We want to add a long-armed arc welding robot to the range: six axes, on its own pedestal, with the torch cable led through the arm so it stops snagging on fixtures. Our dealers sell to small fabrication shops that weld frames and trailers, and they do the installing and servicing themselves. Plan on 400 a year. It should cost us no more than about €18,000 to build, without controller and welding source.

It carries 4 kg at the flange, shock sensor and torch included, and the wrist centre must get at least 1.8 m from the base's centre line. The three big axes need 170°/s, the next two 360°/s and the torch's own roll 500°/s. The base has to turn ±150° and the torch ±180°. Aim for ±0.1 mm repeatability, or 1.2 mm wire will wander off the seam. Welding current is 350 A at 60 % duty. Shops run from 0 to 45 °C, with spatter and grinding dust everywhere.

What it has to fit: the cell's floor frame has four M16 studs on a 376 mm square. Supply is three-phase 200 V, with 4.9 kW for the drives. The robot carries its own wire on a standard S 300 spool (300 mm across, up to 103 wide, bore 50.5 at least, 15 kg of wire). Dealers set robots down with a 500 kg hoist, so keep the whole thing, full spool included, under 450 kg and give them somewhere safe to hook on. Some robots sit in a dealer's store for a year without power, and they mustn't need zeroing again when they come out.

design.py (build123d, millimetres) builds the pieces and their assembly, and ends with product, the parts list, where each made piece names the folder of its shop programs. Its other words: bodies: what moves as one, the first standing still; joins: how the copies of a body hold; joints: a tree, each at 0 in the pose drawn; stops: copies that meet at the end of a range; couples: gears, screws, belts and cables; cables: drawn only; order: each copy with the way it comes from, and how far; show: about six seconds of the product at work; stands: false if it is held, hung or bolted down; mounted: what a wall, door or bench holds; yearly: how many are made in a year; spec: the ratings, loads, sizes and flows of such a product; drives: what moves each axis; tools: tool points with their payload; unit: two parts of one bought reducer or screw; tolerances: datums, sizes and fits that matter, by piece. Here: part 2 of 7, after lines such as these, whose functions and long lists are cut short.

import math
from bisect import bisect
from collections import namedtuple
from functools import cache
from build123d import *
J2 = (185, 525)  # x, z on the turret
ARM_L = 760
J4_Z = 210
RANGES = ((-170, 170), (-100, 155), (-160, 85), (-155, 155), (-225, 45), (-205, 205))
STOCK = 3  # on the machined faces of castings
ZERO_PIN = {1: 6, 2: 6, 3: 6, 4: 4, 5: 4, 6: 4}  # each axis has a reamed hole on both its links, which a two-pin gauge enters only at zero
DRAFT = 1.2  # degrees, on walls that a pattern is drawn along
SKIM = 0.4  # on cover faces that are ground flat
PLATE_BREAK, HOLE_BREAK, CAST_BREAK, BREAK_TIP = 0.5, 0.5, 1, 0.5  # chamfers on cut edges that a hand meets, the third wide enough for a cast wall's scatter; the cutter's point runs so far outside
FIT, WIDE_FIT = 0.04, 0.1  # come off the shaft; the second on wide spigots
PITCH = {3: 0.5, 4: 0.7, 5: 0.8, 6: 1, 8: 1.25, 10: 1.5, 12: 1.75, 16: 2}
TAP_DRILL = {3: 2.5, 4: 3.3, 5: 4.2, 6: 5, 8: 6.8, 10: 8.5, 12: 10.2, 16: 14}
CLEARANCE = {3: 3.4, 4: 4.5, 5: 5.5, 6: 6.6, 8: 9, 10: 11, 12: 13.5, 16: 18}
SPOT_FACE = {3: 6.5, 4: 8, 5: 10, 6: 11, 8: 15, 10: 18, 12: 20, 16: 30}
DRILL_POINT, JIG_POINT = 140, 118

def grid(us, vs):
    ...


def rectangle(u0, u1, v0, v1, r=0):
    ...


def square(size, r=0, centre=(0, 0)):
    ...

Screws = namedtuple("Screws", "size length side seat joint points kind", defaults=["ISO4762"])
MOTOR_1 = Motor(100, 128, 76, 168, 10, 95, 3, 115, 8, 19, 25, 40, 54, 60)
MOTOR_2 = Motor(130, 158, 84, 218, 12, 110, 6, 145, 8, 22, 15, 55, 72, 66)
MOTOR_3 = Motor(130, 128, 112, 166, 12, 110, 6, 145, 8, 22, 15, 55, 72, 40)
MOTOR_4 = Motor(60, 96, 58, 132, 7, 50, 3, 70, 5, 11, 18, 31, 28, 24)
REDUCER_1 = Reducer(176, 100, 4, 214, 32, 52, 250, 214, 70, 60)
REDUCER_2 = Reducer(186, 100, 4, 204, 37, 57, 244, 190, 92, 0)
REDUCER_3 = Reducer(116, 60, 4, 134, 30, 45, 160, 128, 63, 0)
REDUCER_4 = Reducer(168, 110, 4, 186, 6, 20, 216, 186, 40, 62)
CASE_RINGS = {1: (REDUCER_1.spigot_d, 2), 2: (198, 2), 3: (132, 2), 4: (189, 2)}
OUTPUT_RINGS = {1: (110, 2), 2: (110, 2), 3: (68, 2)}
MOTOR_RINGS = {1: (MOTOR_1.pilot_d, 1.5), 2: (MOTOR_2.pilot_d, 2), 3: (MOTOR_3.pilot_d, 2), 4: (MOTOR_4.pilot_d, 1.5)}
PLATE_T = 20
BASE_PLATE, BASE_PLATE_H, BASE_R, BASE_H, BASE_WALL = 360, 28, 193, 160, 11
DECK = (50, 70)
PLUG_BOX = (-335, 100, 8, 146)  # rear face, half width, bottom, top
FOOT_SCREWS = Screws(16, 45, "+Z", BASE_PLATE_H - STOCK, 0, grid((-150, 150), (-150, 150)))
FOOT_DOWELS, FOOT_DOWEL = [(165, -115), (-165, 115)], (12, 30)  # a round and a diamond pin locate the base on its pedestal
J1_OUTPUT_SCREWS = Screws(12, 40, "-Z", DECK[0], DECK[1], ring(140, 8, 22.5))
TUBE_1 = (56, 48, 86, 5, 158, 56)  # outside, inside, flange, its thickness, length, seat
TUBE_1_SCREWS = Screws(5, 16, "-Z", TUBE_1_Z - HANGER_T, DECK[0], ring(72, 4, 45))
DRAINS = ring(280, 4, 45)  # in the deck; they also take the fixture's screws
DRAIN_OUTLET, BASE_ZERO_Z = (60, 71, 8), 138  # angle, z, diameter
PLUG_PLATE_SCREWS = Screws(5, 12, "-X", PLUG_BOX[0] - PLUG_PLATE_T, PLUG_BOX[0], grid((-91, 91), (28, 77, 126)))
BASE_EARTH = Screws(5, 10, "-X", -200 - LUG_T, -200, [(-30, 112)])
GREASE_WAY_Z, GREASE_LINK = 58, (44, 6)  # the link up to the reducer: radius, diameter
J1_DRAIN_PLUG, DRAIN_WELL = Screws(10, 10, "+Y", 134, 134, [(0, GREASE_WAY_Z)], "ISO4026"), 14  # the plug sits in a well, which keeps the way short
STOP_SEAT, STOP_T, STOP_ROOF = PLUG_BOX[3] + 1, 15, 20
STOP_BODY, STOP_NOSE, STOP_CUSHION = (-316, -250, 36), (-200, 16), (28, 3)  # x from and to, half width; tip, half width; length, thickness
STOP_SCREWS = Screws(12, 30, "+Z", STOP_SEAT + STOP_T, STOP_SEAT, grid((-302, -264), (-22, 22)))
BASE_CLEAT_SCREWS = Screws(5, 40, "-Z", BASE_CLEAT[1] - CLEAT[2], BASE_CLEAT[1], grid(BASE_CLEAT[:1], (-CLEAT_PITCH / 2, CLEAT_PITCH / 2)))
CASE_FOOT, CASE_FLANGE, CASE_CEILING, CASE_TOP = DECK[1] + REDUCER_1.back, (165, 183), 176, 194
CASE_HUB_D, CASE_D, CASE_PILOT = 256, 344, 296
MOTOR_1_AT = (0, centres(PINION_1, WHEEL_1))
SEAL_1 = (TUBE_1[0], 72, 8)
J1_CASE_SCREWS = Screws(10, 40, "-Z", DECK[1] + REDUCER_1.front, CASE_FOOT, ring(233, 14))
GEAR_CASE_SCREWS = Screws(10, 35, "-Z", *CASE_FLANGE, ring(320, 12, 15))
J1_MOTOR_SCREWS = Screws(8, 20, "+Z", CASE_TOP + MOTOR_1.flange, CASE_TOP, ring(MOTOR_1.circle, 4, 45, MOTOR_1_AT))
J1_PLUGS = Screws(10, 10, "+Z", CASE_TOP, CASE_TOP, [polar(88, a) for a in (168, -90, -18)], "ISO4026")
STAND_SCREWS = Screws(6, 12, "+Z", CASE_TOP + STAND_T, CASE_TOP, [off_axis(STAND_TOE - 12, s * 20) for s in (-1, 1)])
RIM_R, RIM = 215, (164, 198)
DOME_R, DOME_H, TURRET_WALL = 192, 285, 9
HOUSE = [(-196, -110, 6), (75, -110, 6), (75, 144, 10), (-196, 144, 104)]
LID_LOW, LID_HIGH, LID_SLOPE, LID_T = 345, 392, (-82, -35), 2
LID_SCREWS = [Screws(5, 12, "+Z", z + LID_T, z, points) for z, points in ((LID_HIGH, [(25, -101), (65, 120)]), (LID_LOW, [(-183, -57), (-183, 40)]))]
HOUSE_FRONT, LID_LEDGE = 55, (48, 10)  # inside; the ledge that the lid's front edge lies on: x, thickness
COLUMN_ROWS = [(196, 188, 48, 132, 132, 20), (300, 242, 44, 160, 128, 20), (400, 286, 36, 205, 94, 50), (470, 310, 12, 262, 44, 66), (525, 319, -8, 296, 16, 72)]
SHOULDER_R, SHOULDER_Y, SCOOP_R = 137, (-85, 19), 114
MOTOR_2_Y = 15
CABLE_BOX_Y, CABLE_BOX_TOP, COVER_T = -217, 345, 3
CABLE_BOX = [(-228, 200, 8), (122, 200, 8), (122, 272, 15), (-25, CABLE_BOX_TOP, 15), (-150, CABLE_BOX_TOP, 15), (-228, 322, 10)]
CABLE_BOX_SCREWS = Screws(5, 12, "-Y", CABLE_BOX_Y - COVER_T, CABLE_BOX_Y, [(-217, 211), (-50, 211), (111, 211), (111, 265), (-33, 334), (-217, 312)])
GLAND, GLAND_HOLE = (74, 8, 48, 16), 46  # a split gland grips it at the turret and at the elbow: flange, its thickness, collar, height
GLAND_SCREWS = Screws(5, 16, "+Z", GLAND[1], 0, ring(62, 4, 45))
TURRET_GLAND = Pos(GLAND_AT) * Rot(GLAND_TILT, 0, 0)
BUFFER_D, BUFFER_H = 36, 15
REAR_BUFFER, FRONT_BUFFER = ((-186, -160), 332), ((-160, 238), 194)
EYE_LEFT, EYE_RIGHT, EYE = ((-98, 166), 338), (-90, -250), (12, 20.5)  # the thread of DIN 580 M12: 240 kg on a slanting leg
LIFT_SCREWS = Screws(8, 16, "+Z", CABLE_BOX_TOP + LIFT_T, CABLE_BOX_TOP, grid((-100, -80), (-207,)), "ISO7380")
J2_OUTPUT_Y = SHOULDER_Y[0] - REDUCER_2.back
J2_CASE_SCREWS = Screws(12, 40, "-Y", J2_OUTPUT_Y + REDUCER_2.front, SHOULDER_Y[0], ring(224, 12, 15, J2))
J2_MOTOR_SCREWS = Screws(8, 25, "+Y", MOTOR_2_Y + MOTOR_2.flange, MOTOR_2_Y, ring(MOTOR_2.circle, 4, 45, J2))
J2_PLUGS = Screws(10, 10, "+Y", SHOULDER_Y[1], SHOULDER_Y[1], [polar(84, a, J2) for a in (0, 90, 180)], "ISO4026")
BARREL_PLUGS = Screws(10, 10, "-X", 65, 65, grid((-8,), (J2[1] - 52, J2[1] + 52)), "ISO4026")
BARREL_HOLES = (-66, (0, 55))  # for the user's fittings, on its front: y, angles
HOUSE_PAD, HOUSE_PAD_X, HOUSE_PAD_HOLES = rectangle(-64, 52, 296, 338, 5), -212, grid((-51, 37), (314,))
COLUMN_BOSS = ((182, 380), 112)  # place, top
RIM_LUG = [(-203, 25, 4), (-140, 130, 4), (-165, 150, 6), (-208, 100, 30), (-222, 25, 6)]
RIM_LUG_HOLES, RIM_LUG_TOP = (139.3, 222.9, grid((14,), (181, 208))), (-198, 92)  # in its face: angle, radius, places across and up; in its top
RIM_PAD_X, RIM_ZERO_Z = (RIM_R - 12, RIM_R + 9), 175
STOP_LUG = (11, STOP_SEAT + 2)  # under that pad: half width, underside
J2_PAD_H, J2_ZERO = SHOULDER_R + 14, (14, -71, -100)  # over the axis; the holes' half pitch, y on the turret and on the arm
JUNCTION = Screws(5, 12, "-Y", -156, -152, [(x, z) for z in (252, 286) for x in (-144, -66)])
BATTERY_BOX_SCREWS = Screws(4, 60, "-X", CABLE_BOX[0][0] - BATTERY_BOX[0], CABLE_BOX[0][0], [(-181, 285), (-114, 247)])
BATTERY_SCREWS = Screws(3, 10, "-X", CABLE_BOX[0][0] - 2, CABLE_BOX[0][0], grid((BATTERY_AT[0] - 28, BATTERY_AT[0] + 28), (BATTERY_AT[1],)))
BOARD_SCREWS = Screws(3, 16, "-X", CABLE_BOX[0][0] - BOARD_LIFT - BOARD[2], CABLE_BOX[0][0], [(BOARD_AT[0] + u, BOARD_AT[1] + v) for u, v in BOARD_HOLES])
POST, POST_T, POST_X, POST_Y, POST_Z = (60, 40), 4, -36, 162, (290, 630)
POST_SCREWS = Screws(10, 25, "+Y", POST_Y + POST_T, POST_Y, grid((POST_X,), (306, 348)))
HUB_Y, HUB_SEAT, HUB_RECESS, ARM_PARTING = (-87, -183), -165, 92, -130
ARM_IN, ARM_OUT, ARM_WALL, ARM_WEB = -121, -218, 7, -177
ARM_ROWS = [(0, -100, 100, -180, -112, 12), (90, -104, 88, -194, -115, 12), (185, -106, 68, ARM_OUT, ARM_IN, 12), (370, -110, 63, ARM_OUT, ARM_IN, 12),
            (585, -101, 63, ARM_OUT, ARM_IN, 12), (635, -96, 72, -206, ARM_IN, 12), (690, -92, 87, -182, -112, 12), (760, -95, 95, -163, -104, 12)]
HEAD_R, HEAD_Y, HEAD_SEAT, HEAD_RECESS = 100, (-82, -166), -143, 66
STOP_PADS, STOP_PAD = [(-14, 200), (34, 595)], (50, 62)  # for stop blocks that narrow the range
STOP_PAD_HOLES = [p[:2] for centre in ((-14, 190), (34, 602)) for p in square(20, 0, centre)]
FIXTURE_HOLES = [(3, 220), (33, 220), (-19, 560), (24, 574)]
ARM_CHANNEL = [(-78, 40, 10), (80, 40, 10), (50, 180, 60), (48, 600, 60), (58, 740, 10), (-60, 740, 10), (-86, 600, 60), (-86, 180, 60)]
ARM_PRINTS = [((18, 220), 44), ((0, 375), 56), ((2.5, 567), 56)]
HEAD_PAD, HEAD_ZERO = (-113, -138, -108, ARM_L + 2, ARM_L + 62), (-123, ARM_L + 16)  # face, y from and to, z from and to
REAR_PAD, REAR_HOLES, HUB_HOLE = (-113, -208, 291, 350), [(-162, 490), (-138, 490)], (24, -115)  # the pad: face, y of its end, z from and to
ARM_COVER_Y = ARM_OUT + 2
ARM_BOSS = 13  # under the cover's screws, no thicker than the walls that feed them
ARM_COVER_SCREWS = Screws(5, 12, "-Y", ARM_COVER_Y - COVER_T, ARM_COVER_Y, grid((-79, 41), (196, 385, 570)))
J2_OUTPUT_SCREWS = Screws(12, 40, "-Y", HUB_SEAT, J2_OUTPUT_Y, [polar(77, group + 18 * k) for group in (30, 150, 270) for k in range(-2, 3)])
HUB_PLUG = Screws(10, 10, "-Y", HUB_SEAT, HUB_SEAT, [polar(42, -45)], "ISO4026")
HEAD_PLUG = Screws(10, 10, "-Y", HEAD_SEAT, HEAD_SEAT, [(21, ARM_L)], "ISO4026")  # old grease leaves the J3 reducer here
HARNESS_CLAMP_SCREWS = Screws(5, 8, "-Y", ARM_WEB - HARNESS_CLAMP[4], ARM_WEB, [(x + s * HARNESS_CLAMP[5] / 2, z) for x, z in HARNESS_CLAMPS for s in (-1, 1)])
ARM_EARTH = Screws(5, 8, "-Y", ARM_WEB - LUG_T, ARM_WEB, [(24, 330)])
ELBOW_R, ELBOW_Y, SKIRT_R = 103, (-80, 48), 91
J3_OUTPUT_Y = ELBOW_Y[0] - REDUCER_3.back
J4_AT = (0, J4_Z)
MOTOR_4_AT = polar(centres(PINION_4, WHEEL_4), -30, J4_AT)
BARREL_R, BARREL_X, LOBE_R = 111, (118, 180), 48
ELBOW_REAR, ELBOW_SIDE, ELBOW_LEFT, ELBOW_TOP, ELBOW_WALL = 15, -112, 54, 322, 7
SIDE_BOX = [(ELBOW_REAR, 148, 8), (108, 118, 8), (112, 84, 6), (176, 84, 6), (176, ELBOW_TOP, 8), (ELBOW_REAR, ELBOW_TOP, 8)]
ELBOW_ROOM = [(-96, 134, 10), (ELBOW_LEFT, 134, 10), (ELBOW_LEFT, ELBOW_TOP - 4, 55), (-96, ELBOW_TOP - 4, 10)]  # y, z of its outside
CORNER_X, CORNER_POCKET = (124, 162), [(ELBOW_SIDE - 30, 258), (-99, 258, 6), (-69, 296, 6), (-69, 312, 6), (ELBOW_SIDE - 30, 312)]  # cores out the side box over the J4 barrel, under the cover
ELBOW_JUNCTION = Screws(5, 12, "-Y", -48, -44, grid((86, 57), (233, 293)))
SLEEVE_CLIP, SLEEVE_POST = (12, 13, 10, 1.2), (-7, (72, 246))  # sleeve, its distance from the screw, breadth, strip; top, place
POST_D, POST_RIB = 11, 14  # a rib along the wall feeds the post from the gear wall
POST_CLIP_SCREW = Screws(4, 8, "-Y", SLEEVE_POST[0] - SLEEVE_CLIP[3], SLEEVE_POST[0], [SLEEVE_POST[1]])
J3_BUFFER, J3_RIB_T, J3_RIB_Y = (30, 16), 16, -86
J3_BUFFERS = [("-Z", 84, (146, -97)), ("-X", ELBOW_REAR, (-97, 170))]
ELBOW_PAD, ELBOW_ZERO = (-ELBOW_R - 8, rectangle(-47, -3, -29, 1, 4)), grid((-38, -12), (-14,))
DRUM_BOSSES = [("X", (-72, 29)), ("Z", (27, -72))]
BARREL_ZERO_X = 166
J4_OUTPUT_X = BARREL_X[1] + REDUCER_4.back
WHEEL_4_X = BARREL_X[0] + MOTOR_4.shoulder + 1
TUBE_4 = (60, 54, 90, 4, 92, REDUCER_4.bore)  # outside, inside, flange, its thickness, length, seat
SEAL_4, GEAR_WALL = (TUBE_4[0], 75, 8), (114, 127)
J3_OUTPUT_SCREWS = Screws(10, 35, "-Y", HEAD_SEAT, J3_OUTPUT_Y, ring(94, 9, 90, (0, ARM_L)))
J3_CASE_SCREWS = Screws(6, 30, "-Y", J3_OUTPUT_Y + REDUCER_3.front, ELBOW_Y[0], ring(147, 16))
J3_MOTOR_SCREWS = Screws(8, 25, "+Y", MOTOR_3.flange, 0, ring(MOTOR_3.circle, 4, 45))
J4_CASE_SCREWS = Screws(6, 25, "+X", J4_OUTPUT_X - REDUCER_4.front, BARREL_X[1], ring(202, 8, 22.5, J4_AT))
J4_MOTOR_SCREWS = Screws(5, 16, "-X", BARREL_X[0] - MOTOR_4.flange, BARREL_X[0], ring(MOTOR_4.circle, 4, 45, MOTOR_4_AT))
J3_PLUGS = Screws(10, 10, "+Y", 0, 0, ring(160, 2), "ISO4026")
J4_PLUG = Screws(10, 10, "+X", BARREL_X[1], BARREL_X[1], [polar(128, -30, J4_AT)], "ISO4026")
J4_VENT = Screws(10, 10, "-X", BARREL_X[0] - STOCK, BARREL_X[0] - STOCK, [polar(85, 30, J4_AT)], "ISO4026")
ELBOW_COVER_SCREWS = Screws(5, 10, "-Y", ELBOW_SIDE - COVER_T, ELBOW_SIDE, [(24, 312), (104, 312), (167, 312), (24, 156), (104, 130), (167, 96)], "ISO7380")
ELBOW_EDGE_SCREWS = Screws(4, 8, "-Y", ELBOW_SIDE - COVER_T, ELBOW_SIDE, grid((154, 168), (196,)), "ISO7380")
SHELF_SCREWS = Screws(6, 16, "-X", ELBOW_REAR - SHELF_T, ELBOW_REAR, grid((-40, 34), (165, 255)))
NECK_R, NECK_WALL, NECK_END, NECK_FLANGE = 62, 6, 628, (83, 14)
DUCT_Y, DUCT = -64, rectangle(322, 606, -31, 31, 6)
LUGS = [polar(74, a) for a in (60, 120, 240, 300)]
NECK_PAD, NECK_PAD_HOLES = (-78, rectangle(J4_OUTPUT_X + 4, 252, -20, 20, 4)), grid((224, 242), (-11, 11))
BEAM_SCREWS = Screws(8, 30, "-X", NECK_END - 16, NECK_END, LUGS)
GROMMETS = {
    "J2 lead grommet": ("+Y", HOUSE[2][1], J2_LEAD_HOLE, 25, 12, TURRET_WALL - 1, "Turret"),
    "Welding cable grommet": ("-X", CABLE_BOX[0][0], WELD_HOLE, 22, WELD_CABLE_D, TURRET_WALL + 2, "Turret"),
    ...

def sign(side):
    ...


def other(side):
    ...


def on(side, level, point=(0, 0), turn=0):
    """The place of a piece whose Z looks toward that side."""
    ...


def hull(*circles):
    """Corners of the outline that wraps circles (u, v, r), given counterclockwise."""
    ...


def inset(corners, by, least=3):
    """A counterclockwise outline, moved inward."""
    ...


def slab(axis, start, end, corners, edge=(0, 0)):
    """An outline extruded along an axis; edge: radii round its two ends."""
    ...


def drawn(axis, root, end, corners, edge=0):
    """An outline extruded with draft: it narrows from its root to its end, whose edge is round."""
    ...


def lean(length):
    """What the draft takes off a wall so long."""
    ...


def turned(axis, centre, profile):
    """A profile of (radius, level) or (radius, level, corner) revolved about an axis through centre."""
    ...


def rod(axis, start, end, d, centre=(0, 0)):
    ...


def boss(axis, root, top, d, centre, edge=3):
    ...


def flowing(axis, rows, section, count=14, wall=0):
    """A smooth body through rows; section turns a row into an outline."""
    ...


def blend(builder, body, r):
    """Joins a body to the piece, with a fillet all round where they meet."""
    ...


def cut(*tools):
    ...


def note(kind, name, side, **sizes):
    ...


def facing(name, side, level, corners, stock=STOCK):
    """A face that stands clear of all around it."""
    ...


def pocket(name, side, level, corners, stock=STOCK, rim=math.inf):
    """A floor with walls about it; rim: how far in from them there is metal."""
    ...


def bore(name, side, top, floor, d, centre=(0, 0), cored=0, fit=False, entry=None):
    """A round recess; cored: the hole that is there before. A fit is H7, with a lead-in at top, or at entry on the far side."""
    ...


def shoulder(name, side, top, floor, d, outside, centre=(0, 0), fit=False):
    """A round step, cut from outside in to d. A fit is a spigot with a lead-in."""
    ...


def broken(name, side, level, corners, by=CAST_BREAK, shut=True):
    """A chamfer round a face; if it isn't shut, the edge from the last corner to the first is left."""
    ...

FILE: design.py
def broken_round(name, side, level, d, centre=(0, 0)):
    """A chamfer round a circular face."""
    r, tip, high = d / 2 + BREAK_TIP, level - sign(side) * (CAST_BREAK + BREAK_TIP), CAST_BREAK + 2 * BREAK_TIP
    note("edge", name, side, path=[Edge.make_circle(r, Plane(on(side, tip, centre)))])
    cut(turned(side[1], centre, [(r, tip), (r + high, tip + sign(side) * high), (r - high, tip + sign(side) * high)]))


def groove(name, side, level, seal, centre=(0, 0)):
    """The face groove of an O-ring (bore, cord)."""
    width, depth = groove_size(seal)
    note("groove", name, side, level=level, d=sum(seal), width=width, depth=depth, centre=centre)
    cut(turned(side[1], centre, rectangle((sum(seal) - width) / 2, (sum(seal) + width) / 2, level - sign(side) * depth, level)))


def groove_size(seal):
    return 1.5 * seal[1], 0.8 * seal[1]


def rebate_d(seal):
    return seal[0] + 2.7 * seal[1]


def motor_pilot(name, side, face, depth, m, seal, centre, cored, start=None):
    """A motor's pilot hole, with a rebate at its mouth for the O-ring; start: it is bored from the far side, from this level."""
    floor = face - sign(side) * groove_size(seal)[1]
    if start is None:
        bore(name + " O-ring rebate", side, face, floor, rebate_d(seal), centre, cored=cored)
        bore(name + " pilot", side, floor, face - sign(side) * depth, m.pilot_d, centre, cored=cored, fit=True)
    else:
        bore(name + " O-ring rebate", side, face, floor, rebate_d(seal), centre, cored=m.pilot_d)
        bore(name + " pilot", other(side), start, face + sign(side) * (STOCK + 1), m.pilot_d, centre, cored=cored, fit=True, entry=floor)


def hole_mouth(side, top, d, sunk):
    """The start of a hole's profile; sunk: the depth of the countersink that breaks its edge, where it lies open to the hand."""
    return [(0, top), (d / 2 + sunk, top), (d / 2, top - sign(side) * sunk)] if sunk else [(0, top), (d / 2, top)]


def drilled(name, side, top, depth, d, points, blind=False, flat=False, ream=False, tip=DRILL_POINT, sunk=0):
    note("hole", name, side, top=top, depth=depth, d=d, points=points, blind=blind, flat=flat, ream=ream, sunk=sunk)
    s, point = sign(side), d / 2 / math.tan(math.radians(tip / 2)) * (blind and not flat)
    cut(*(turned(side[1], p, [*hole_mouth(side, top, d, sunk), (d / 2, top - s * depth), (0, top - s * (depth + point))]) for p in points))


def radial(name, angle, r, depth, d, points):
    """Holes toward the Z axis, from a face at that angle and radius; points: across, z."""
    note("radial", name, None, angle=angle, r=r, depth=depth, d=d, points=points)
    point = d / 2 / math.tan(math.radians(JIG_POINT / 2))
    cut(*(turned("X", p, [(0, r + 2), (d / 2, r + 2), (d / 2, r - depth), (0, r - depth - point)]).rotate(Axis.Z, angle) for p in points))


def zero_holes(axis, side, top, *points, depth=6, sunk=0):
    drilled(f"J{axis} zero", side, top, depth, ZERO_PIN[axis], list(points), blind=True, ream=True, sunk=sunk)


def passed(name, screws, sunk=0, side=None, extra=0):
    """Clearance holes for screws, their seats sunk so deep."""
    grip = abs(screws.seat - screws.joint)
    if sunk:
        drilled(name + " seats", screws.side, screws.seat + sign(screws.side) * sunk, sunk, SPOT_FACE[screws.size], screws.points, blind=True, flat=True)
    side = side or screws.side
    drilled(name, side, screws.seat if side == screws.side else screws.joint, grip + extra, CLEARANCE[screws.size], screws.points)


def lead_hole(name):
    side, level, point, hole, d, wall = GROMMETS[name][:6]
    drilled(name, side, level + sign(side) * 0.5, wall + 1.5, hole, [point])


def thread_depth(screws):
    return math.ceil(screws.length - abs(screws.seat - screws.joint) + 1.5 * PITCH[screws.size])


def tapped(name, screws, through=0, depth=0, place=Location(), sunk=0):
    """Tapped holes for screws: blind, or through a wall so thick; depth: they are drilled on so deep; place: of a slanting face."""
    size, s, top = screws.size, sign(screws.side), screws.joint
    thread = through or thread_depth(screws)
    depth = through or depth or math.ceil(thread + 2 * PITCH[size])
    note("thread", name, screws.side, top=top, size=size, thread=thread, depth=depth, points=screws.points, blind=not through, place=place, sunk=sunk)
    r = TAP_DRILL[size] / 2
    end = [(0, top - s * depth)] if through else [(r, top - s * thread), (r, top - s * depth), (0, top - s * (depth + r / math.tan(math.radians(DRILL_POINT / 2))))]
    cut(*(place * turned(screws.side[1], p, [*hole_mouth(screws.side, top, size, sunk), (size / 2, top - s * thread), *end]) for p in screws.points))


def stud(size, length, side, level, *points):
    return Screws(size, length, side, level, level, list(points))


# ================================================================ castings
# x_skin() is the outside as cast, with stock; x_cores() what is hollow, with the prints.
# Walls that the pattern forms have draft. Those of the turret and the elbow housing are formed by cores that lift straight off them.


@cache
def base_skin():
    rear, half, bottom, top = PLUG_BOX
    with BuildPart() as skin:
        add(turned("Z", (0, 0), [(0, -STOCK), (BASE_R + 2, -STOCK), (BASE_R - 1.5, BASE_H, 3), (0, BASE_H)]))
        foot = half + lean(top - bottom)
        blend(skin, slab("X", rear - SKIM, -140, [(-foot, bottom, 10), (foot, bottom, 10), (half, top, 10), (-half, top, 10)]), 6)
        add(drawn("Z", -STOCK, BASE_PLATE_H, square(BASE_PLATE + 1, 30), 4))
        add(drawn("Z", -STOCK, BASE_PLATE_H - 4, rectangle(-75, 75, -BASE_R - 3, BASE_R + 3, 4)))  # edge pads
        add(drawn("Z", -STOCK, BASE_PLATE_H - 4, rectangle(0, BASE_R + 3, -75, 75, 4)))
        add(drawn("Z", top - 1, STOP_SEAT + STOCK, rectangle(STOP_BODY[0], STOP_BODY[1], -STOP_BODY[2], STOP_BODY[2], 6)))
    return skin.part


@cache
def base_cores():
    rear, half, bottom, top = PLUG_BOX
    r = BASE_R - BASE_WALL
    with BuildPart() as cores:
        add(slab("X", rear + 16, -150, rectangle(-half + 8, half - 8, bottom + 8, top - 8, 6), (4, 0)))
        cut(rod("Z", 0, BASE_H, 2 * BASE_R - 2), boss("X", 20 - BASE_R, BASE_EARTH.joint, 22, BASE_EARTH.points[0], 2))
        add(slab("X", rear - 30, rear + 20, rectangle(-half + 17, half - 17, bottom + 12, top - 12, 8)))
        add(slab("X", -210, -160, rectangle(-60, 60, bottom + 10, DECK[0], 8)))  # the harness's way
        add(turned("Z", (0, 0), [(0, -30), (r - 14, -30), (r - 14, 12, 3), (r, 16, 4), (r, DECK[0] + 4, 8), (100, DECK[0] + 4, 8), (90, DECK[0] - STOCK, 4), (24, DECK[0] - STOCK),
                                 (24, DECK[1] + STOCK), (90, DECK[1] + STOCK, 4), (100, DECK[1] - 4, 8), (r, DECK[1] - 4, 8), (r, BASE_H + 30), (0, BASE_H + 30)]))
        cut(slab("Z", STOP_SEAT - STOP_ROOF, top, rectangle(rear + 12, STOP_BODY[1] + 2, -STOP_BODY[2], STOP_BODY[2], 6), (3, 0)))  # under the stop plate
        cut(slab("Y", 88, r + 4, rectangle(-11, 11, DECK[0] - STOCK, DECK[1] - 1, 4)))  # round the grease way
    return cores.part


def make_base():
    rear, half, bottom, top = PLUG_BOX
    with BuildPart() as base:
        add(base_skin())
        cut(base_cores())
        facing("mounting face", "-Z", 0, square(2 * BASE_R + 8, 20))
        bore("screw seat", "-Z", DECK[0] - STOCK, DECK[0], 200, cored=48)
        passed("reducer screws", J1_OUTPUT_SCREWS, extra=STOCK)
        tapped("guide tube screws", TUBE_1_SCREWS)
        tapped("cleat screws", BASE_CLEAT_SCREWS, through=DECK[1] - DECK[0] - 8)
        passed("foot screws", FOOT_SCREWS, sunk=STOCK, side="-Z", extra=STOCK)
        drilled("dowels", "-Z", 0, FOOT_DOWEL[1] - PLATE_T + 4, FOOT_DOWEL[0], FOOT_DOWELS, blind=True, ream=True)
        bore("reducer seat", "+Z", DECK[1] + STOCK, DECK[1], 200, cored=48)
        bore("reducer pilot", "+Z", DECK[1], DECK[1] - REDUCER_1.pilot_h - 1, REDUCER_1.pilot_d, cored=48, fit=True)
        groove("O-ring groove", "+Z", DECK[1], OUTPUT_RINGS[1])
        bore("guide tube pilot", "+Z", DECK[1] - REDUCER_1.pilot_h - 1, DECK[0] - 1, TUBE_1[0], cored=48, fit=True, entry=DECK[0])
        drilled("grease link", "+Z", DECK[1] - REDUCER_1.pilot_h - 1, DECK[1] - REDUCER_1.pilot_h - 1 - GREASE_WAY_Z, GREASE_LINK[1], [(0, GREASE_LINK[0])], blind=True)
        drilled("grease plug well", "+Y", BASE_R + 1, BASE_R + 1 - J1_DRAIN_PLUG.joint, DRAIN_WELL, J1_DRAIN_PLUG.points, blind=True, tip=JIG_POINT)
        tapped("grease way", J1_DRAIN_PLUG, depth=J1_DRAIN_PLUG.joint - GREASE_LINK[0] + GREASE_LINK[1] / 2)
        facing("stop plate seat", "+Z", STOP_SEAT, rectangle(STOP_BODY[0] - 1, STOP_BODY[1] + 1, -STOP_BODY[2] - 1, STOP_BODY[2] + 1))
        tapped("stop plate screws", STOP_SCREWS, through=STOP_ROOF)
        facing("connector plate face", "-X", rear, rectangle(-half - 4, half + 4, bottom - 1, top + 1), SKIM)
        drilled("drains", "+Z", DECK[1] - 4, DECK[1] - DECK[0] - 8, 9, DRAINS)
        tapped("connector plate screws", PLUG_PLATE_SCREWS)
        tapped("earth screw", BASE_EARTH)
        zero_holes(1, "+X", BASE_R - 1, (0, BASE_ZERO_Z))
        radial("drain outlet", DRAIN_OUTLET[0], BASE_R, BASE_WALL + 2, DRAIN_OUTLET[2], [(0, DRAIN_OUTLET[1])])
    return base.part


@cache
def gear_case_skin():
    low, pilot = CASE_FOOT - STOCK, CASE_PILOT / 2 + STOCK
    room, under, over = REDUCER_1.spigot_d / 2 - STOCK, CASE_FLANGE[0] - STOCK, CASE_FLANGE[1] + STOCK
    with BuildPart() as skin:
        add(turned("Z", (0, 0), [(0, CASE_CEILING), (room - 2, CASE_CEILING, 3), (room, low), (CASE_HUB_D / 2 - 1, low), (CASE_HUB_D / 2 + 0.5, under, 5), (CASE_D / 2 - 0.5, under),
                                 (CASE_D / 2, over), (pilot, over, 3), (pilot - 0.5, CASE_TOP), (0, CASE_TOP)]))
        add(slab("Z", CASE_TOP, CASE_TOP + STOCK, square(MOTOR_1.side + 2, 14, MOTOR_1_AT)))
        add([turned("Z", p, [(0, CASE_CEILING - 4), (9, CASE_CEILING - 4, 2), (12, CASE_CEILING + 1), (0, CASE_CEILING + 1)]) for p in J1_MOTOR_SCREWS.points if p[1] < MOTOR_1_AT[1]])  # keep the screws' holes blind
    return skin.part


def make_gear_case():
    rebate = CASE_FOOT + groove_size(CASE_RINGS[1])[1]  # the O-ring sits on the reducer's spigot, well inside its screws
    with BuildPart() as case:
        add(gear_case_skin())
        bore("reducer seat", "-Z", CASE_FOOT - STOCK, CASE_FOOT, CASE_HUB_D + 4, cored=REDUCER_1.spigot_d - 10)
        bore("O-ring rebate", "-Z", CASE_FOOT, rebate, rebate_d(CASE_RINGS[1]), cored=REDUCER_1.spigot_d - 2 * STOCK - 1)
        bore("reducer spigot", "-Z", rebate, CASE_FOOT + 20, REDUCER_1.spigot_d, cored=REDUCER_1.spigot_d - 2 * STOCK - 1, fit=True)
        bore("gear room", "-Z", CASE_FOOT + 20, CASE_CEILING - 4, REDUCER_1.spigot_d - 1, cored=REDUCER_1.spigot_d - 2 * STOCK - 4)
        bore("guide tube hole", "-Z", CASE_CEILING, CASE_TOP + STOCK, TUBE_1[0] + 2)
        bore("seal seat", "-Z", CASE_CEILING, CASE_CEILING + SEAL_1[2], SEAL_1[1], cored=TUBE_1[0] + 2, fit=True)
        tapped("reducer screws", J1_CASE_SCREWS)
        passed("turret screws", GEAR_CASE_SCREWS, sunk=STOCK, extra=STOCK)
        facing("motor face", "+Z", CASE_TOP, square(MOTOR_1.side + 4, 4, MOTOR_1_AT))
        shoulder("turret spigot", "+Z", CASE_TOP, CASE_FLANGE[1], CASE_PILOT - WIDE_FIT, CASE_D + 18, fit=True)
        bore("pinion hole", "+Z", CASE_TOP, CASE_CEILING - 5, 44, MOTOR_1_AT)
        motor_pilot("motor", "+Z", CASE_TOP, MOTOR_1.pilot_h + 1, MOTOR_1, MOTOR_RINGS[1], MOTOR_1_AT, 44)
        tapped("motor screws", J1_MOTOR_SCREWS)
        tapped("stand screws", STAND_SCREWS)
        tapped("grease plugs", J1_PLUGS, through=CASE_TOP - CASE_CEILING)
    return case.part


def column_section(front, end, facet, left, rear):
    return [(rear, SHOULDER_Y[0] + 6, 14), (front, SHOULDER_Y[0] + 6, 16), (front, end, 24), (facet, left, 30), (rear, left, 14)]


def above_lid(lift):
    """All that lies over the house's rim."""
    return slab("Y", HOUSE[0][1] - 1, HOUSE[2][1] + 1, [(-200, LID_LOW + lift), (LID_SLOPE[0] + lift + 1, LID_LOW + lift), (LID_SLOPE[1] + lift + 1, LID_HIGH + lift), (80, LID_HIGH + lift), (80, 420), (-200, 420)])


@cache
def turret_skin():
    x, z = J2
    with BuildPart() as house:
        add(slab("Z", RIM[1], LID_HIGH + 10, HOUSE))
        cut(above_lid(0))
        fillet(house.edges(Select.NEW), CAST_BREAK)
    with BuildPart() as column:
        add(flowing("Z", COLUMN_ROWS, column_section))
        cut(boss("Y", 200, SHOULDER_Y[1] - 4, 2 * SCOOP_R, J2, 12))
        fillet(column.edges(Select.NEW).filter_by(lambda edge: edge.center().Z < z - 1), 5)
        add(turned("Y", J2, [(0, SHOULDER_Y[0] - STOCK), (SHOULDER_R, SHOULDER_Y[0] - STOCK), (SHOULDER_R, SHOULDER_Y[1] - 14, 10), (SHOULDER_R - 16, SHOULDER_Y[1], 8), (0, SHOULDER_Y[1])]))
    with BuildPart() as skin:
        add(turned("Z", (0, 0), [(0, RIM[0]), (RIM_R, RIM[0], 4), (RIM_R - 1, RIM[1], 12), (DOME_R + 1, RIM[1] + 18, 12), (DOME_R - 1, DOME_H, 32), (0, DOME_H)]))
        blend(skin, column.part, 12)
        blend(skin, house.part, 5)
        add(slab("Y", CABLE_BOX_Y - SKIM, -90, CABLE_BOX, (0, 5)))
        add(slab("Z", 204, 272, [(110, -208, 6), (FRONT_BUFFER[1], -184, 8), (FRONT_BUFFER[1], -132, 8), (170, -70, 6), (110, -70, 6)], (5, 8)))  # nose
        add(TURRET_GLAND * boss("Z", -70, 0, GLAND[0] + 4, (0, 0), 1.5))
        cut(boss("Z", CABLE_BOX_TOP + 5, REAR_BUFFER[1], BUFFER_D + 8, REAR_BUFFER[0]))
        add(boss("Z", 315, REAR_BUFFER[1], BUFFER_D + 2, REAR_BUFFER[0], 1))
        add(boss("Z", 215, EYE_LEFT[1], 36, EYE_LEFT[0]))
        add(slab("Y", 130, POST_Y, rectangle(POST_X - 28, POST_X + 28, 250, 361, 8), (0, 2)))  # pad of the spool post
        add(slab("X", 200, 256, rectangle(-32, 42, 288, 320, 5), (0, 3)))  # pads for the user's fittings
        add(slab("X", HOUSE[0][0] + 10, HOUSE_PAD_X, HOUSE_PAD, (0, 3)))
        add(boss("Y", COLUMN_BOSS[1] - 16, COLUMN_BOSS[1], 20, COLUMN_BOSS[0], 2))
        add(slab("Z", z + 120, z + J2_PAD_H, rectangle(x - 28, x + 28, -82, -60, 4), (0, 3)))  # zero pads of J2 and J1
        add(slab("Z", RIM[0], RIM[1] - 10, rectangle(*RIM_PAD_X, -24, 24, 4), (2, 3)))
        add(slab("Z", STOP_LUG[1], RIM[0] + 2, rectangle(RIM_PAD_X[0], RIM_PAD_X[1] - 1, -STOP_LUG[0], STOP_LUG[0], 3), (2, 0)))
        add(slab("Z", RIM[0] + 2, RIM[1] + 22, RIM_LUG, (2, 4)))  # lug for a stop block that narrows the range
    return skin.part


@cache
def turret_cores():
    w = TURRET_WALL
    with BuildPart() as column:
        add(flowing("Z", [(222, 186, 48, 132, 132, 52), (*COLUMN_ROWS[1][:5], 52), (*COLUMN_ROWS[2][:5], 54), (440, 300, 24, 238, 64, 60)], column_section, 9, w + 2))
        cut(rod("Y", -100, 200, 2 * SHOULDER_R - 4, J2))
    with BuildPart() as box:
        add(slab("Y", CABLE_BOX_Y + 17, -100, inset(CABLE_BOX, w + 2), (3, 3)))
        add(slab("Y", CABLE_BOX_Y - 30, CABLE_BOX_Y + 24, inset(CABLE_BOX, 18, 6)))
        cut(boss("Z", REAR_BUFFER[1], REAR_BUFFER[1] - 16, 26, REAR_BUFFER[0]))
    with BuildPart() as house:
        add(slab("Z", 230, LID_HIGH + 40, [(-170, -92, 10), (HOUSE_FRONT, -92, 10), (HOUSE_FRONT, 136, 3), (-170, 136, 92)]))
        add(slab("Z", LID_HIGH, LID_HIGH + 40, rectangle(0, HOUSE_FRONT + 3, -92, 136, 3)))  # the lid reaches in under the column
        cut(slab("Y", -100, 140, rectangle(LID_LEDGE[0], HOUSE_FRONT + 10, LID_HIGH - LID_LEDGE[1], LID_HIGH)))
    with BuildPart() as cores:
        add(turned("Z", (0, 0), [(0, RIM[0] - 30), (RIM_R - 13, RIM[0] - 30), (RIM_R - 13, CASE_FLANGE[1] - STOCK, 8), (CASE_PILOT / 2 - STOCK, CASE_FLANGE[1] - STOCK), (CASE_PILOT / 2 - STOCK, 204, 3),
                                 (DOME_R - w - 4, 204, 8), (DOME_R - w - 1, DOME_H - w, 24), (0, DOME_H - w)]))
        add(house.part)
        add(column.part)
        add(box.part)
        add(slab("Y", -125, -80, rectangle(-164, 20, 222, 312, 14)))  # from the house to the cable box
        add(TURRET_GLAND * rod("Z", -72, 30, GLAND_HOLE + 1))
        add(turned("Y", J2, [(0, SHOULDER_Y[0] - 30), (REDUCER_2.spigot_d / 2 - STOCK, SHOULDER_Y[0] - 30), (REDUCER_2.spigot_d / 2 - STOCK, -52, 3), (SHOULDER_R - 12, -52, 8),
                             (SHOULDER_R - 12, -1, 14), (MOTOR_2.pilot_d / 2 - STOCK, -1, 3), (MOTOR_2.pilot_d / 2 - STOCK, 50), (0, 50)]))
        cut(*(boss("Y", 2, -9, 22, p) for p in J2_MOTOR_SCREWS.points))  # keep the screws' holes blind
        cut(*(slab("Z", CABLE_BOX[0][1], CABLE_BOX_TOP, rectangle(x - 8, x + 8, JUNCTION.joint, JUNCTION.joint + 14, 3)) for x, z in JUNCTION.points[:2]))  # pillars of the connector blocks
    return cores.part

def make_turret():
    rear = CABLE_BOX[0][0]
    with BuildPart() as turret:
        add(turret_skin())
        cut(turret_cores())
        bore("gear case seat", "-Z", CASE_FLANGE[1] - STOCK, CASE_FLANGE[1], CASE_D + 20, cored=CASE_PILOT - 2 * STOCK)
        bore("gear case spigot", "-Z", CASE_FLANGE[1], 205, CASE_PILOT, cored=CASE_PILOT - 2 * STOCK, fit=True)
        tapped("gear case screws", GEAR_CASE_SCREWS, through=22)
        bore("J2 reducer seat", "-Y", SHOULDER_Y[0] - STOCK, SHOULDER_Y[0], 2 * SHOULDER_R + 2, J2, cored=REDUCER_2.spigot_d - 2 * STOCK)
        bore("J2 reducer spigot", "-Y", SHOULDER_Y[0], -49, REDUCER_2.spigot_d, J2, cored=REDUCER_2.spigot_d - 2 * STOCK, fit=True)
        broken_round("J2 reducer seat", "-Y", SHOULDER_Y[0], 2 * SHOULDER_R, J2)
        groove("O-ring groove", "-Y", SHOULDER_Y[0], CASE_RINGS[2], J2)
        tapped("J2 reducer screws", J2_CASE_SCREWS)
        facing("cable box face", "-Y", CABLE_BOX_Y, inset(CABLE_BOX, -1), SKIM)
        broken("cable box face", "-Y", CABLE_BOX_Y, CABLE_BOX)
        tapped("cable box screws", CABLE_BOX_SCREWS)
        tapped("junction screws", JUNCTION, through=14)
        pocket("J2 motor seat", "+Y", MOTOR_2_Y, square(MOTOR_2.side + 5, 16, J2), SHOULDER_Y[1] - MOTOR_2_Y)
        motor_pilot("J2 motor", "+Y", MOTOR_2_Y, 0, MOTOR_2, MOTOR_RINGS[2], J2, MOTOR_2.pilot_d - 2 * STOCK, start=-2)
        tapped("J2 motor screws", J2_MOTOR_SCREWS)
        tapped("grease plugs", J2_PLUGS, through=SHOULDER_Y[1] + 1, sunk=HOLE_BREAK)
        tapped("spool post screws", POST_SCREWS, through=POST_Y - 136)
        for screws in LID_SCREWS:
            tapped("lid screws", screws)
        tapped("lifting bracket screws", LIFT_SCREWS, through=18)
        tapped("eyebolt", stud(*EYE, "+Z", EYE_LEFT[1], EYE_LEFT[0]))
        tapped("transport eye", stud(*EYE, "+Z", J2[1] + J2_PAD_H, (J2[0], J2_ZERO[1])), sunk=HOLE_BREAK)
        tapped("gland screws", GLAND_SCREWS, place=TURRET_GLAND)
        tapped("rear buffer", stud(8, 12, "+Z", REAR_BUFFER[1], REAR_BUFFER[0]), through=16)
        zero_holes(2, "+Z", J2[1] + J2_PAD_H, *grid((J2[0] - J2_ZERO[0], J2[0] + J2_ZERO[0]), (J2_ZERO[1],)), depth=10, sunk=HOLE_BREAK)
        tapped("stop block", stud(6, 10, "+Z", RIM[1] + 22, RIM_LUG_TOP), sunk=HOLE_BREAK)
        radial("stop block dowels", *RIM_LUG_HOLES[:2], 10, 6, RIM_LUG_HOLES[2])
        tapped("front buffer", stud(8, 12, "+X", FRONT_BUFFER[1], FRONT_BUFFER[0]))
        drilled("front pad", "+X", 256, 10, 8, grid((-14, 24), (304,)), blind=True, sunk=HOLE_BREAK)
        zero_holes(1, "+X", RIM_PAD_X[1], (0, RIM_ZERO_Z), depth=10, sunk=HOLE_BREAK)
        tapped("column boss", stud(6, 6, "+Y", COLUMN_BOSS[1], COLUMN_BOSS[0]), sunk=HOLE_BREAK)
        tapped("rear pad", stud(8, 12, "-X", HOUSE_PAD_X, *HOUSE_PAD_HOLES), sunk=HOLE_BREAK)
        drilled("barrel plug seats", "-X", BARREL_PLUGS.seat - 12, 10, 16, BARREL_PLUGS.points, blind=True, tip=JIG_POINT)
        tapped("barrel plugs", BARREL_PLUGS._replace(joint=BARREL_PLUGS.seat - 2), through=16)
        for angle in BARREL_HOLES[1]:
            tapped("barrel fittings", stud(6, 6, "+X", SHOULDER_R, (BARREL_HOLES[0], 0)), place=Pos(J2[0], 0, J2[1]) * Rot(0, -angle, 0))
        lead_hole("J2 lead grommet")
        for screws in (BATTERY_BOX_SCREWS, BATTERY_SCREWS, BOARD_SCREWS):
            tapped("battery box screws", screws, through=TURRET_WALL + 2)
        for name in ("Welding cable grommet", "Gas hose grommet", "Battery lead grommet"):
            lead_hole(name)
    return turret.part


def arm_section(rear, front, outside, inside, r):
    """Widest on the mould's parting, where the inner corners begin."""
    less, inner = (inside - outside) * math.tan(math.radians(DRAFT)), inside - ARM_PARTING
    return [(rear + less, outside, r), (front - less, outside, r), (front, inside, inner), (rear, inside, inner)]


def arm_pad(end, corners, edge):
    """A pad that is drawn from the arm's parting; it reaches just across it, so that its edge is round there too."""
    return drawn("Y", ARM_PARTING, end, corners, edge) + drawn("Y", ARM_PARTING, ARM_PARTING + math.copysign(1.5 * CAST_BREAK, ARM_PARTING - end), corners, CAST_BREAK)


def j3_rib(angle, corners):
    """A stop inside the arm; its outline is drawn on the elbow, turned to that angle."""
    return Pos(0, 0, ARM_L) * Rot(0, angle, 0) * arm_pad(J3_RIB_Y, corners, 3)


@cache
def lower_arm_skin():
    (_, under, (ahead, _)), (_, behind, (_, above)) = J3_BUFFERS
    under, behind, (wide, high) = under - J3_BUFFER[1], behind - J3_BUFFER[1], STOP_PAD
    with BuildPart() as skin:
        add(flowing("Z", ARM_ROWS, arm_section, 27))
        blend(skin, turned("Y", (0, 0), [(0, HUB_Y[0]), (SHOULDER_R - 0.5, HUB_Y[0], 2), (SHOULDER_R + 0.5, ARM_PARTING - 6, 16), (112, -162, 16), (107, HUB_Y[1], 8), (0, HUB_Y[1])]), 20)
        blend(skin, turned("Y", (0, ARM_L), [(0, HEAD_Y[0]), (HEAD_R + 1, HEAD_Y[0], 2), (HEAD_R + 2.2, ARM_PARTING - 3, 60), (HEAD_R - 1, HEAD_Y[1], 16), (0, HEAD_Y[1])]), 20)
        for x, z in STOP_PADS:
            add(drawn("Y", ARM_IN - 4, ARM_IN + 3, rectangle(x - wide / 2, x + wide / 2, z - high / 2, z + high / 2, 10), 2))
        for z in (270, 425):  # pads for the user's fittings
            add(arm_pad(-186, rectangle(52, 74, z - 28, z + 28, 7), 4))
        add(arm_pad(REAR_PAD[1], rectangle(REAR_PAD[0], -96, *REAR_PAD[2:], 5), 2))
        add(drawn("Y", ARM_IN - 4, HUB_Y[0] - 2, rectangle(-28, 28, 120, J2_PAD_H, 4), 2))  # zero pads of J2 and J3
        add([drawn("Y", ARM_PARTING, y, rectangle(HEAD_PAD[0], -75, *HEAD_PAD[3:], 4), 2) for y in HEAD_PAD[1:3]])
        add(j3_rib(RANGES[2][1] + 1, rectangle(68, ahead + 18, under - J3_RIB_T, under, 5)))
        add(j3_rib(RANGES[2][0] - 1, rectangle(behind - J3_RIB_T, behind, 90, above + 18, 5)))
    return skin.part


@cache
def lower_arm_cores():
    with BuildPart() as channel:
        add(slab("Y", -260, ARM_WEB, ARM_CHANNEL, (0, 5)))
        cut(*(slab("Y", -270, -170, hull((x, z, ARM_BOSS / 2), (x + math.copysign(ARM_BOSS, x), z, ARM_BOSS / 2))) for x, z in ARM_COVER_SCREWS.points))
    with BuildPart() as cores:
        add(channel.part)
        for z, r, face, seat in ((0, HUB_RECESS, HUB_Y[1], HUB_SEAT), (ARM_L, HEAD_RECESS, HEAD_Y[1], HEAD_SEAT)):  # the screws' recesses, with a broken rim
            add(turned("Y", (0, z), [(0, -260), (r + 1.5 * CAST_BREAK, -260), (r + 1.5 * CAST_BREAK, face - CAST_BREAK / 2), (r, face + CAST_BREAK), (r, seat - STOCK, 4), (0, seat - STOCK)]))
        add(slab("X", -44, 20, [(-230, 590), (ARM_WEB + 2, 590), (-150, 690, 20), (-150, 720), (-230, 720)]))  # ramp to the head
        add(slab("Y", ARM_WEB + ARM_WALL, ARM_IN - ARM_WALL, rectangle(-95, 55, 150, 585, 10), (5, 5)))
        add(slab("X", -86, 50, [(ARM_WEB + 8, 104, 6), (-147, 104, 6), (ARM_IN - ARM_WALL - 1, 142, 6), (ARM_IN - ARM_WALL - 1, 170), (ARM_WEB + 8, 170)], (3, 3)))
        add(slab("X", -84, 52, [(ARM_WEB + 12, 570), (ARM_IN - ARM_WALL - 1, 570), (ARM_IN - ARM_WALL - 1, 656, 6), (-147, 656, 6), (ARM_WEB + 12, 586, 6)], (3, 3)))
        add([rod("Y", ARM_WEB - 5, ARM_WEB + 18, d, p) for p, d in ARM_PRINTS])
        add(turned("Y", (0, 0), [(0, -60), (SHOULDER_R - 11, -60), (SHOULDER_R - 11, -123, 5), (106, J2_OUTPUT_Y + STOCK, 4), (0, J2_OUTPUT_Y + STOCK)]))
        add(boss("Y", -60, J3_OUTPUT_Y + STOCK, 174, (0, ARM_L), 12))
    return cores.part


def make_lower_arm():
    head = (0, ARM_L)
    with BuildPart() as arm:
        add(lower_arm_skin())
        cut(lower_arm_cores())
        pocket("cover seat", "-Y", ARM_COVER_Y, rectangle(-114, 78, 170, 600, 12), rim=50)
        bore("J2 screw seat", "-Y", HUB_SEAT - STOCK - 4, HUB_SEAT, 2 * HUB_RECESS - 6)
        bore("J3 screw seat", "-Y", HEAD_SEAT - STOCK - 4, HEAD_SEAT, 2 * HEAD_RECESS - 8, head)
        tapped("cover screws", ARM_COVER_SCREWS)
        tapped("harness clamp screws", HARNESS_CLAMP_SCREWS, through=ARM_WALL)
        tapped("earth screw", ARM_EARTH, through=ARM_WALL)
        tapped("grease plug", HUB_PLUG, through=J2_OUTPUT_Y - HUB_SEAT + STOCK, sunk=HOLE_BREAK)
        tapped("grease plug", HEAD_PLUG, through=J3_OUTPUT_Y - HEAD_SEAT + STOCK, sunk=HOLE_BREAK)
        bore("J2 seat", "+Y", J2_OUTPUT_Y + STOCK + 1, J2_OUTPUT_Y, 208)
        bore("J2 pilot", "+Y", J2_OUTPUT_Y, J2_OUTPUT_Y - REDUCER_2.pilot_h - 1, REDUCER_2.pilot_d, fit=True)
        bore("J3 seat", "+Y", J3_OUTPUT_Y + STOCK, J3_OUTPUT_Y, 142, head)
        bore("J3 pilot", "+Y", J3_OUTPUT_Y, J3_OUTPUT_Y - REDUCER_3.pilot_h - 1, REDUCER_3.pilot_d, head, fit=True)
        groove("J2 O-ring groove", "+Y", J2_OUTPUT_Y, OUTPUT_RINGS[2])
        groove("J3 O-ring groove", "+Y", J3_OUTPUT_Y, OUTPUT_RINGS[3], head)
        passed("J2 screws", J2_OUTPUT_SCREWS, side="+Y")
        passed("J3 screws", J3_OUTPUT_SCREWS, side="+Y")
        drilled("fixture hole seats", "+Y", ARM_IN + 3, 2.5, 15, FIXTURE_HOLES, blind=True, tip=JIG_POINT, sunk=HOLE_BREAK)
        drilled("fixture holes", "+Y", ARM_IN + 3, ARM_WALL + 3, 9, FIXTURE_HOLES)
        tapped("stop block screws", stud(5, 8, "+Y", ARM_IN + 3, *STOP_PAD_HOLES), through=ARM_WALL + 4, sunk=HOLE_BREAK)
        zero_holes(2, "+Z", J2_PAD_H, *grid((-J2_ZERO[0], J2_ZERO[0]), (J2_ZERO[2],)), depth=10)
        zero_holes(3, "-X", HEAD_PAD[0], HEAD_ZERO, depth=10, sunk=HOLE_BREAK)
        for size, point, sunk in zip((8, 6), REAR_HOLES, (6, 1)):
            tapped("rear fittings", stud(size, 10, "-X", -106.5, point), through=12.5, sunk=sunk)
        drilled("hub fitting seat", "-Y", -166, 16, 11, [HUB_HOLE], blind=True, tip=JIG_POINT)
        tapped("hub fitting", stud(5, 6, "-Y", -150, HUB_HOLE))
    return arm.part


@cache
def elbow_skin():
    with BuildPart() as foot:
        add(boss("Y", ELBOW_Y[0] - STOCK, ELBOW_Y[1], 2 * ELBOW_R, (0, 0), 4))
        add(slab("Y", ELBOW_Y[0] + 4, ELBOW_Y[1] - 2, [(-20, -20), (96, -30), (118, 55, 90), (174, 118, 20), (174, 200), (ELBOW_REAR + 4, 200), (ELBOW_REAR + 4, 132, 30), (-62, 76)], (8, 6)))
        cut(slab("Z", -120, 108, [(-120, 6), (-45, 6, 30), (20, ELBOW_Y[1] + 4), (20, 80), (-120, 80)]))  # the skirt falls away to the rear
        fillet(foot.edges(Select.NEW), CAST_BREAK)
    with BuildPart() as skin:
        add(foot.part)
        blend(skin, slab("X", BARREL_X[0] - STOCK, BARREL_X[1] + STOCK, hull((*J4_AT, BARREL_R), (*MOTOR_4_AT, LOBE_R)), (4, 5)), 10)
        blend(skin, slab("X", ELBOW_REAR - STOCK, BARREL_X[0] + 10, ELBOW_ROOM, (4, 0)), 3)
        add(slab("Y", ELBOW_SIDE - STOCK, -56, SIDE_BOX, (0, 6)))
        add(slab("X", ELBOW_PAD[0], -90, ELBOW_PAD[1], (3, 0)))  # zero pad
        add([boss(axis, -94, -ELBOW_R - 10, 13, p, 2) for axis, p in DRUM_BOSSES])
    return skin.part


@cache
def elbow_cores():
    w = ELBOW_WALL
    with BuildPart() as room:
        add(slab("X", ELBOW_REAR + 12, GEAR_WALL[0], [(-100, 146, 6), (ELBOW_LEFT - w, 146, 6), (ELBOW_LEFT - w, ELBOW_TOP - 4 - w, 48), (-100, ELBOW_TOP - 4 - w, 6)], (3, 3)))
        add(slab("Y", ELBOW_SIDE - 30, -90, [(33, 164, 6), (GEAR_WALL[0] - 4, 140, 6), (GEAR_WALL[0] - 4, 303, 6), (33, 303, 6)]))
        add(slab("Y", ELBOW_Y[0] + 14, ELBOW_Y[1] - 14, [(40, 100, 4), (100, 48, 4), (GEAR_WALL[0] - 2, 75, 10), (GEAR_WALL[0] - 2, 160, 4), (40, 160, 4)], (3, 3)))
        cut(*(slab("X", ELBOW_REAR, GEAR_WALL[1], rectangle(ELBOW_JUNCTION.joint, ELBOW_JUNCTION.joint + 12, z - 7, z + 7, 3)) for x, z in ELBOW_JUNCTION.points[:2]))  # bars of the connector blocks
        x, z = SLEEVE_POST[1]
        cut(boss("Y", ELBOW_LEFT, SLEEVE_POST[0], POST_D, (x, z), 1))
        cut(slab("Y", ELBOW_LEFT, ELBOW_LEFT - POST_RIB, rectangle(x - POST_RIB / 2, GEAR_WALL[1], z - POST_RIB / 2, z + POST_RIB / 2, 6), (0, 1)))
    with BuildPart() as cores:
        add(room.part)
        add(slab("X", *CORNER_X, CORNER_POCKET, (4, 4)))
        add(rod("X", -20, 40, 66, J4_AT))
        add(turned("X", J4_AT, [(0, 100), (28, 100), (28, GEAR_WALL[1] + STOCK), (96, GEAR_WALL[1] + STOCK, 4), (96, 154), (REDUCER_4.spigot_d / 2 - STOCK, 158), (REDUCER_4.spigot_d / 2 - STOCK, 215), (0, 215)]))
        add(turned("X", MOTOR_4_AT, [(0, 95), (22, 95), (22, GEAR_WALL[1] + 5), (29, GEAR_WALL[1] + 8), (29, 160), (0, 160)]))
        add(turned("Y", (0, 0), [(0, ELBOW_Y[0] - 30), (REDUCER_3.spigot_d / 2 - STOCK, ELBOW_Y[0] - 30), (REDUCER_3.spigot_d / 2 - STOCK, -57, 3), (ELBOW_R - 10, -57, 8), (ELBOW_R - 10, -16, 8),
                                 (MOTOR_3.pilot_d / 2 - STOCK, -16, 3), (MOTOR_3.pilot_d / 2 - STOCK, STOCK), (SKIRT_R, STOCK, 2), (SKIRT_R + 1, 70), (0, 70)]))
        cut(*(boss("Y", -12, -24, 22, p) for p in J3_MOTOR_SCREWS.points))  # keep the screws' holes blind
        cut(boss("X", GEAR_WALL[1], WHEEL_4_X - 2, 14, min(J4_MOTOR_SCREWS.points, key=lambda p: math.dist(p, J4_AT)), 2))
    return cores.part


def make_elbow_housing():
    with BuildPart() as elbow:
        add(elbow_skin())
        cut(elbow_cores())
        facing("cover face", "-Y", ELBOW_SIDE, inset(SIDE_BOX, -1))
        broken("cover face", "-Y", ELBOW_SIDE, SIDE_BOX)
        bore("J3 reducer seat", "-Y", ELBOW_Y[0] - STOCK, ELBOW_Y[0], 2 * ELBOW_R + 2, cored=REDUCER_3.spigot_d - 2 * STOCK)
        bore("J3 reducer spigot", "-Y", ELBOW_Y[0], -56, REDUCER_3.spigot_d, cored=REDUCER_3.spigot_d - 2 * STOCK, fit=True)
        broken_round("J3 reducer seat", "-Y", ELBOW_Y[0], 2 * ELBOW_R)
        groove("J3 O-ring groove", "-Y", ELBOW_Y[0], CASE_RINGS[3])
        tapped("J3 reducer screws", J3_CASE_SCREWS)
        tapped("cover screws", ELBOW_COVER_SCREWS)
        tapped("cover screws", ELBOW_EDGE_SCREWS)
        tapped("junction screws", ELBOW_JUNCTION, through=12)
        tapped("clip screw", POST_CLIP_SCREW)
        bore("J3 motor seat", "+Y", STOCK + 2, 0, 2 * SKIRT_R - 4, cored=MOTOR_3.pilot_d - 2 * STOCK)
        motor_pilot("J3 motor", "+Y", 0, 0, MOTOR_3, MOTOR_RINGS[3], (0, 0), MOTOR_3.pilot_d - 2 * STOCK, start=-17)
        tapped("J3 motor screws", J3_MOTOR_SCREWS)
        tapped("J3 grease plugs", J3_PLUGS, through=16, sunk=HOLE_BREAK)
        lead_hole("J3 lead grommet")
        lead_hole("J4 lead grommet")
        facing("J4 reducer seat", "+X", BARREL_X[1], hull((*J4_AT, BARREL_R + 1), (*MOTOR_4_AT, LOBE_R + 1)))
        broken("J4 reducer seat", "+X", BARREL_X[1], hull((*J4_AT, BARREL_R), (*MOTOR_4_AT, LOBE_R)))
        bore("J4 reducer spigot", "+X", BARREL_X[1], 156, REDUCER_4.spigot_d, J4_AT, cored=REDUCER_4.spigot_d - 2 * STOCK, fit=True)
        bore("seal face", "+X", GEAR_WALL[1] + STOCK, GEAR_WALL[1], 104, J4_AT, cored=56)
        bore("guide tube hole", "+X", GEAR_WALL[1], GEAR_WALL[0] - 1, TUBE_4[0] + 2, J4_AT, cored=56)
        bore("seal seat", "+X", GEAR_WALL[1], GEAR_WALL[1] - SEAL_4[2], SEAL_4[1], J4_AT, cored=TUBE_4[0] + 2, fit=True)
        groove("J4 O-ring groove", "+X", BARREL_X[1], CASE_RINGS[4], J4_AT)
        tapped("J4 reducer screws", J4_CASE_SCREWS)
        tapped("grease plug", J4_PLUG, through=21, sunk=HOLE_BREAK)
        facing("feeder bracket face", "-X", ELBOW_REAR, rectangle(ELBOW_SIDE - 16, 66, 132, ELBOW_TOP + 1))
        broken("feeder bracket face", "-X", ELBOW_REAR, [(-86, ELBOW_ROOM[0][1], 0), *ELBOW_ROOM[1:3], (-52, ELBOW_ROOM[3][1], 0)], shut=False)  # it ends at the side box
        tapped("feeder bracket screws", SHELF_SCREWS, through=12)
        pocket("J4 motor seat", "-X", BARREL_X[0], square(MOTOR_4.side + 12, 10, MOTOR_4_AT))
        motor_pilot("J4 motor", "-X", BARREL_X[0], GEAR_WALL[1] + 8 - BARREL_X[0], MOTOR_4, MOTOR_RINGS[4], MOTOR_4_AT, 44)
        tapped("vent plug", J4_VENT, through=GEAR_WALL[1] + STOCK - J4_VENT.joint, sunk=HOLE_BREAK)
        tapped("J4 motor screws", J4_MOTOR_SCREWS)
        for (side, level, point), wall in zip(J3_BUFFERS, (0, 16)):
            tapped("buffers", stud(6, 8, side, level, point), through=wall)
        zero_holes(3, "-X", ELBOW_PAD[0], *ELBOW_ZERO, depth=10, sunk=HOLE_BREAK)
        zero_holes(4, "+Z", J4_Z + BARREL_R, (BARREL_ZERO_X, 0), sunk=HOLE_BREAK)
    return elbow.part


def lugs(start, end):
    return [slab("X", start, end, hull((*p, 10.5), (p[0] * 0.7, p[1] * 0.7, 12.5))) for p in LUGS]


@cache
def neck_skin():
    start, flange = J4_OUTPUT_X - STOCK, J4_OUTPUT_X + NECK_FLANGE[1]
    with BuildPart() as skin:
        add(turned("X", (0, 0), [(0, start), (NECK_FLANGE[0], start), (NECK_FLANGE[0], flange, 2), (NECK_R + 6, flange, 2), (NECK_R + 5, 245, 60), (NECK_R, 300, 200), (NECK_R, 590, 40), (NECK_R + 3, 610, 20),
                                 (NECK_R + 3, NECK_END + STOCK), (0, NECK_END + STOCK)]))
        add(slab("Y", DUCT_Y - STOCK, -45, inset(DUCT, -1)))
        add(slab("Y", -58, NECK_PAD[0], NECK_PAD[1], (0, 2)))
        add(lugs(BEAM_SCREWS.seat, NECK_END + STOCK))
    return skin.part
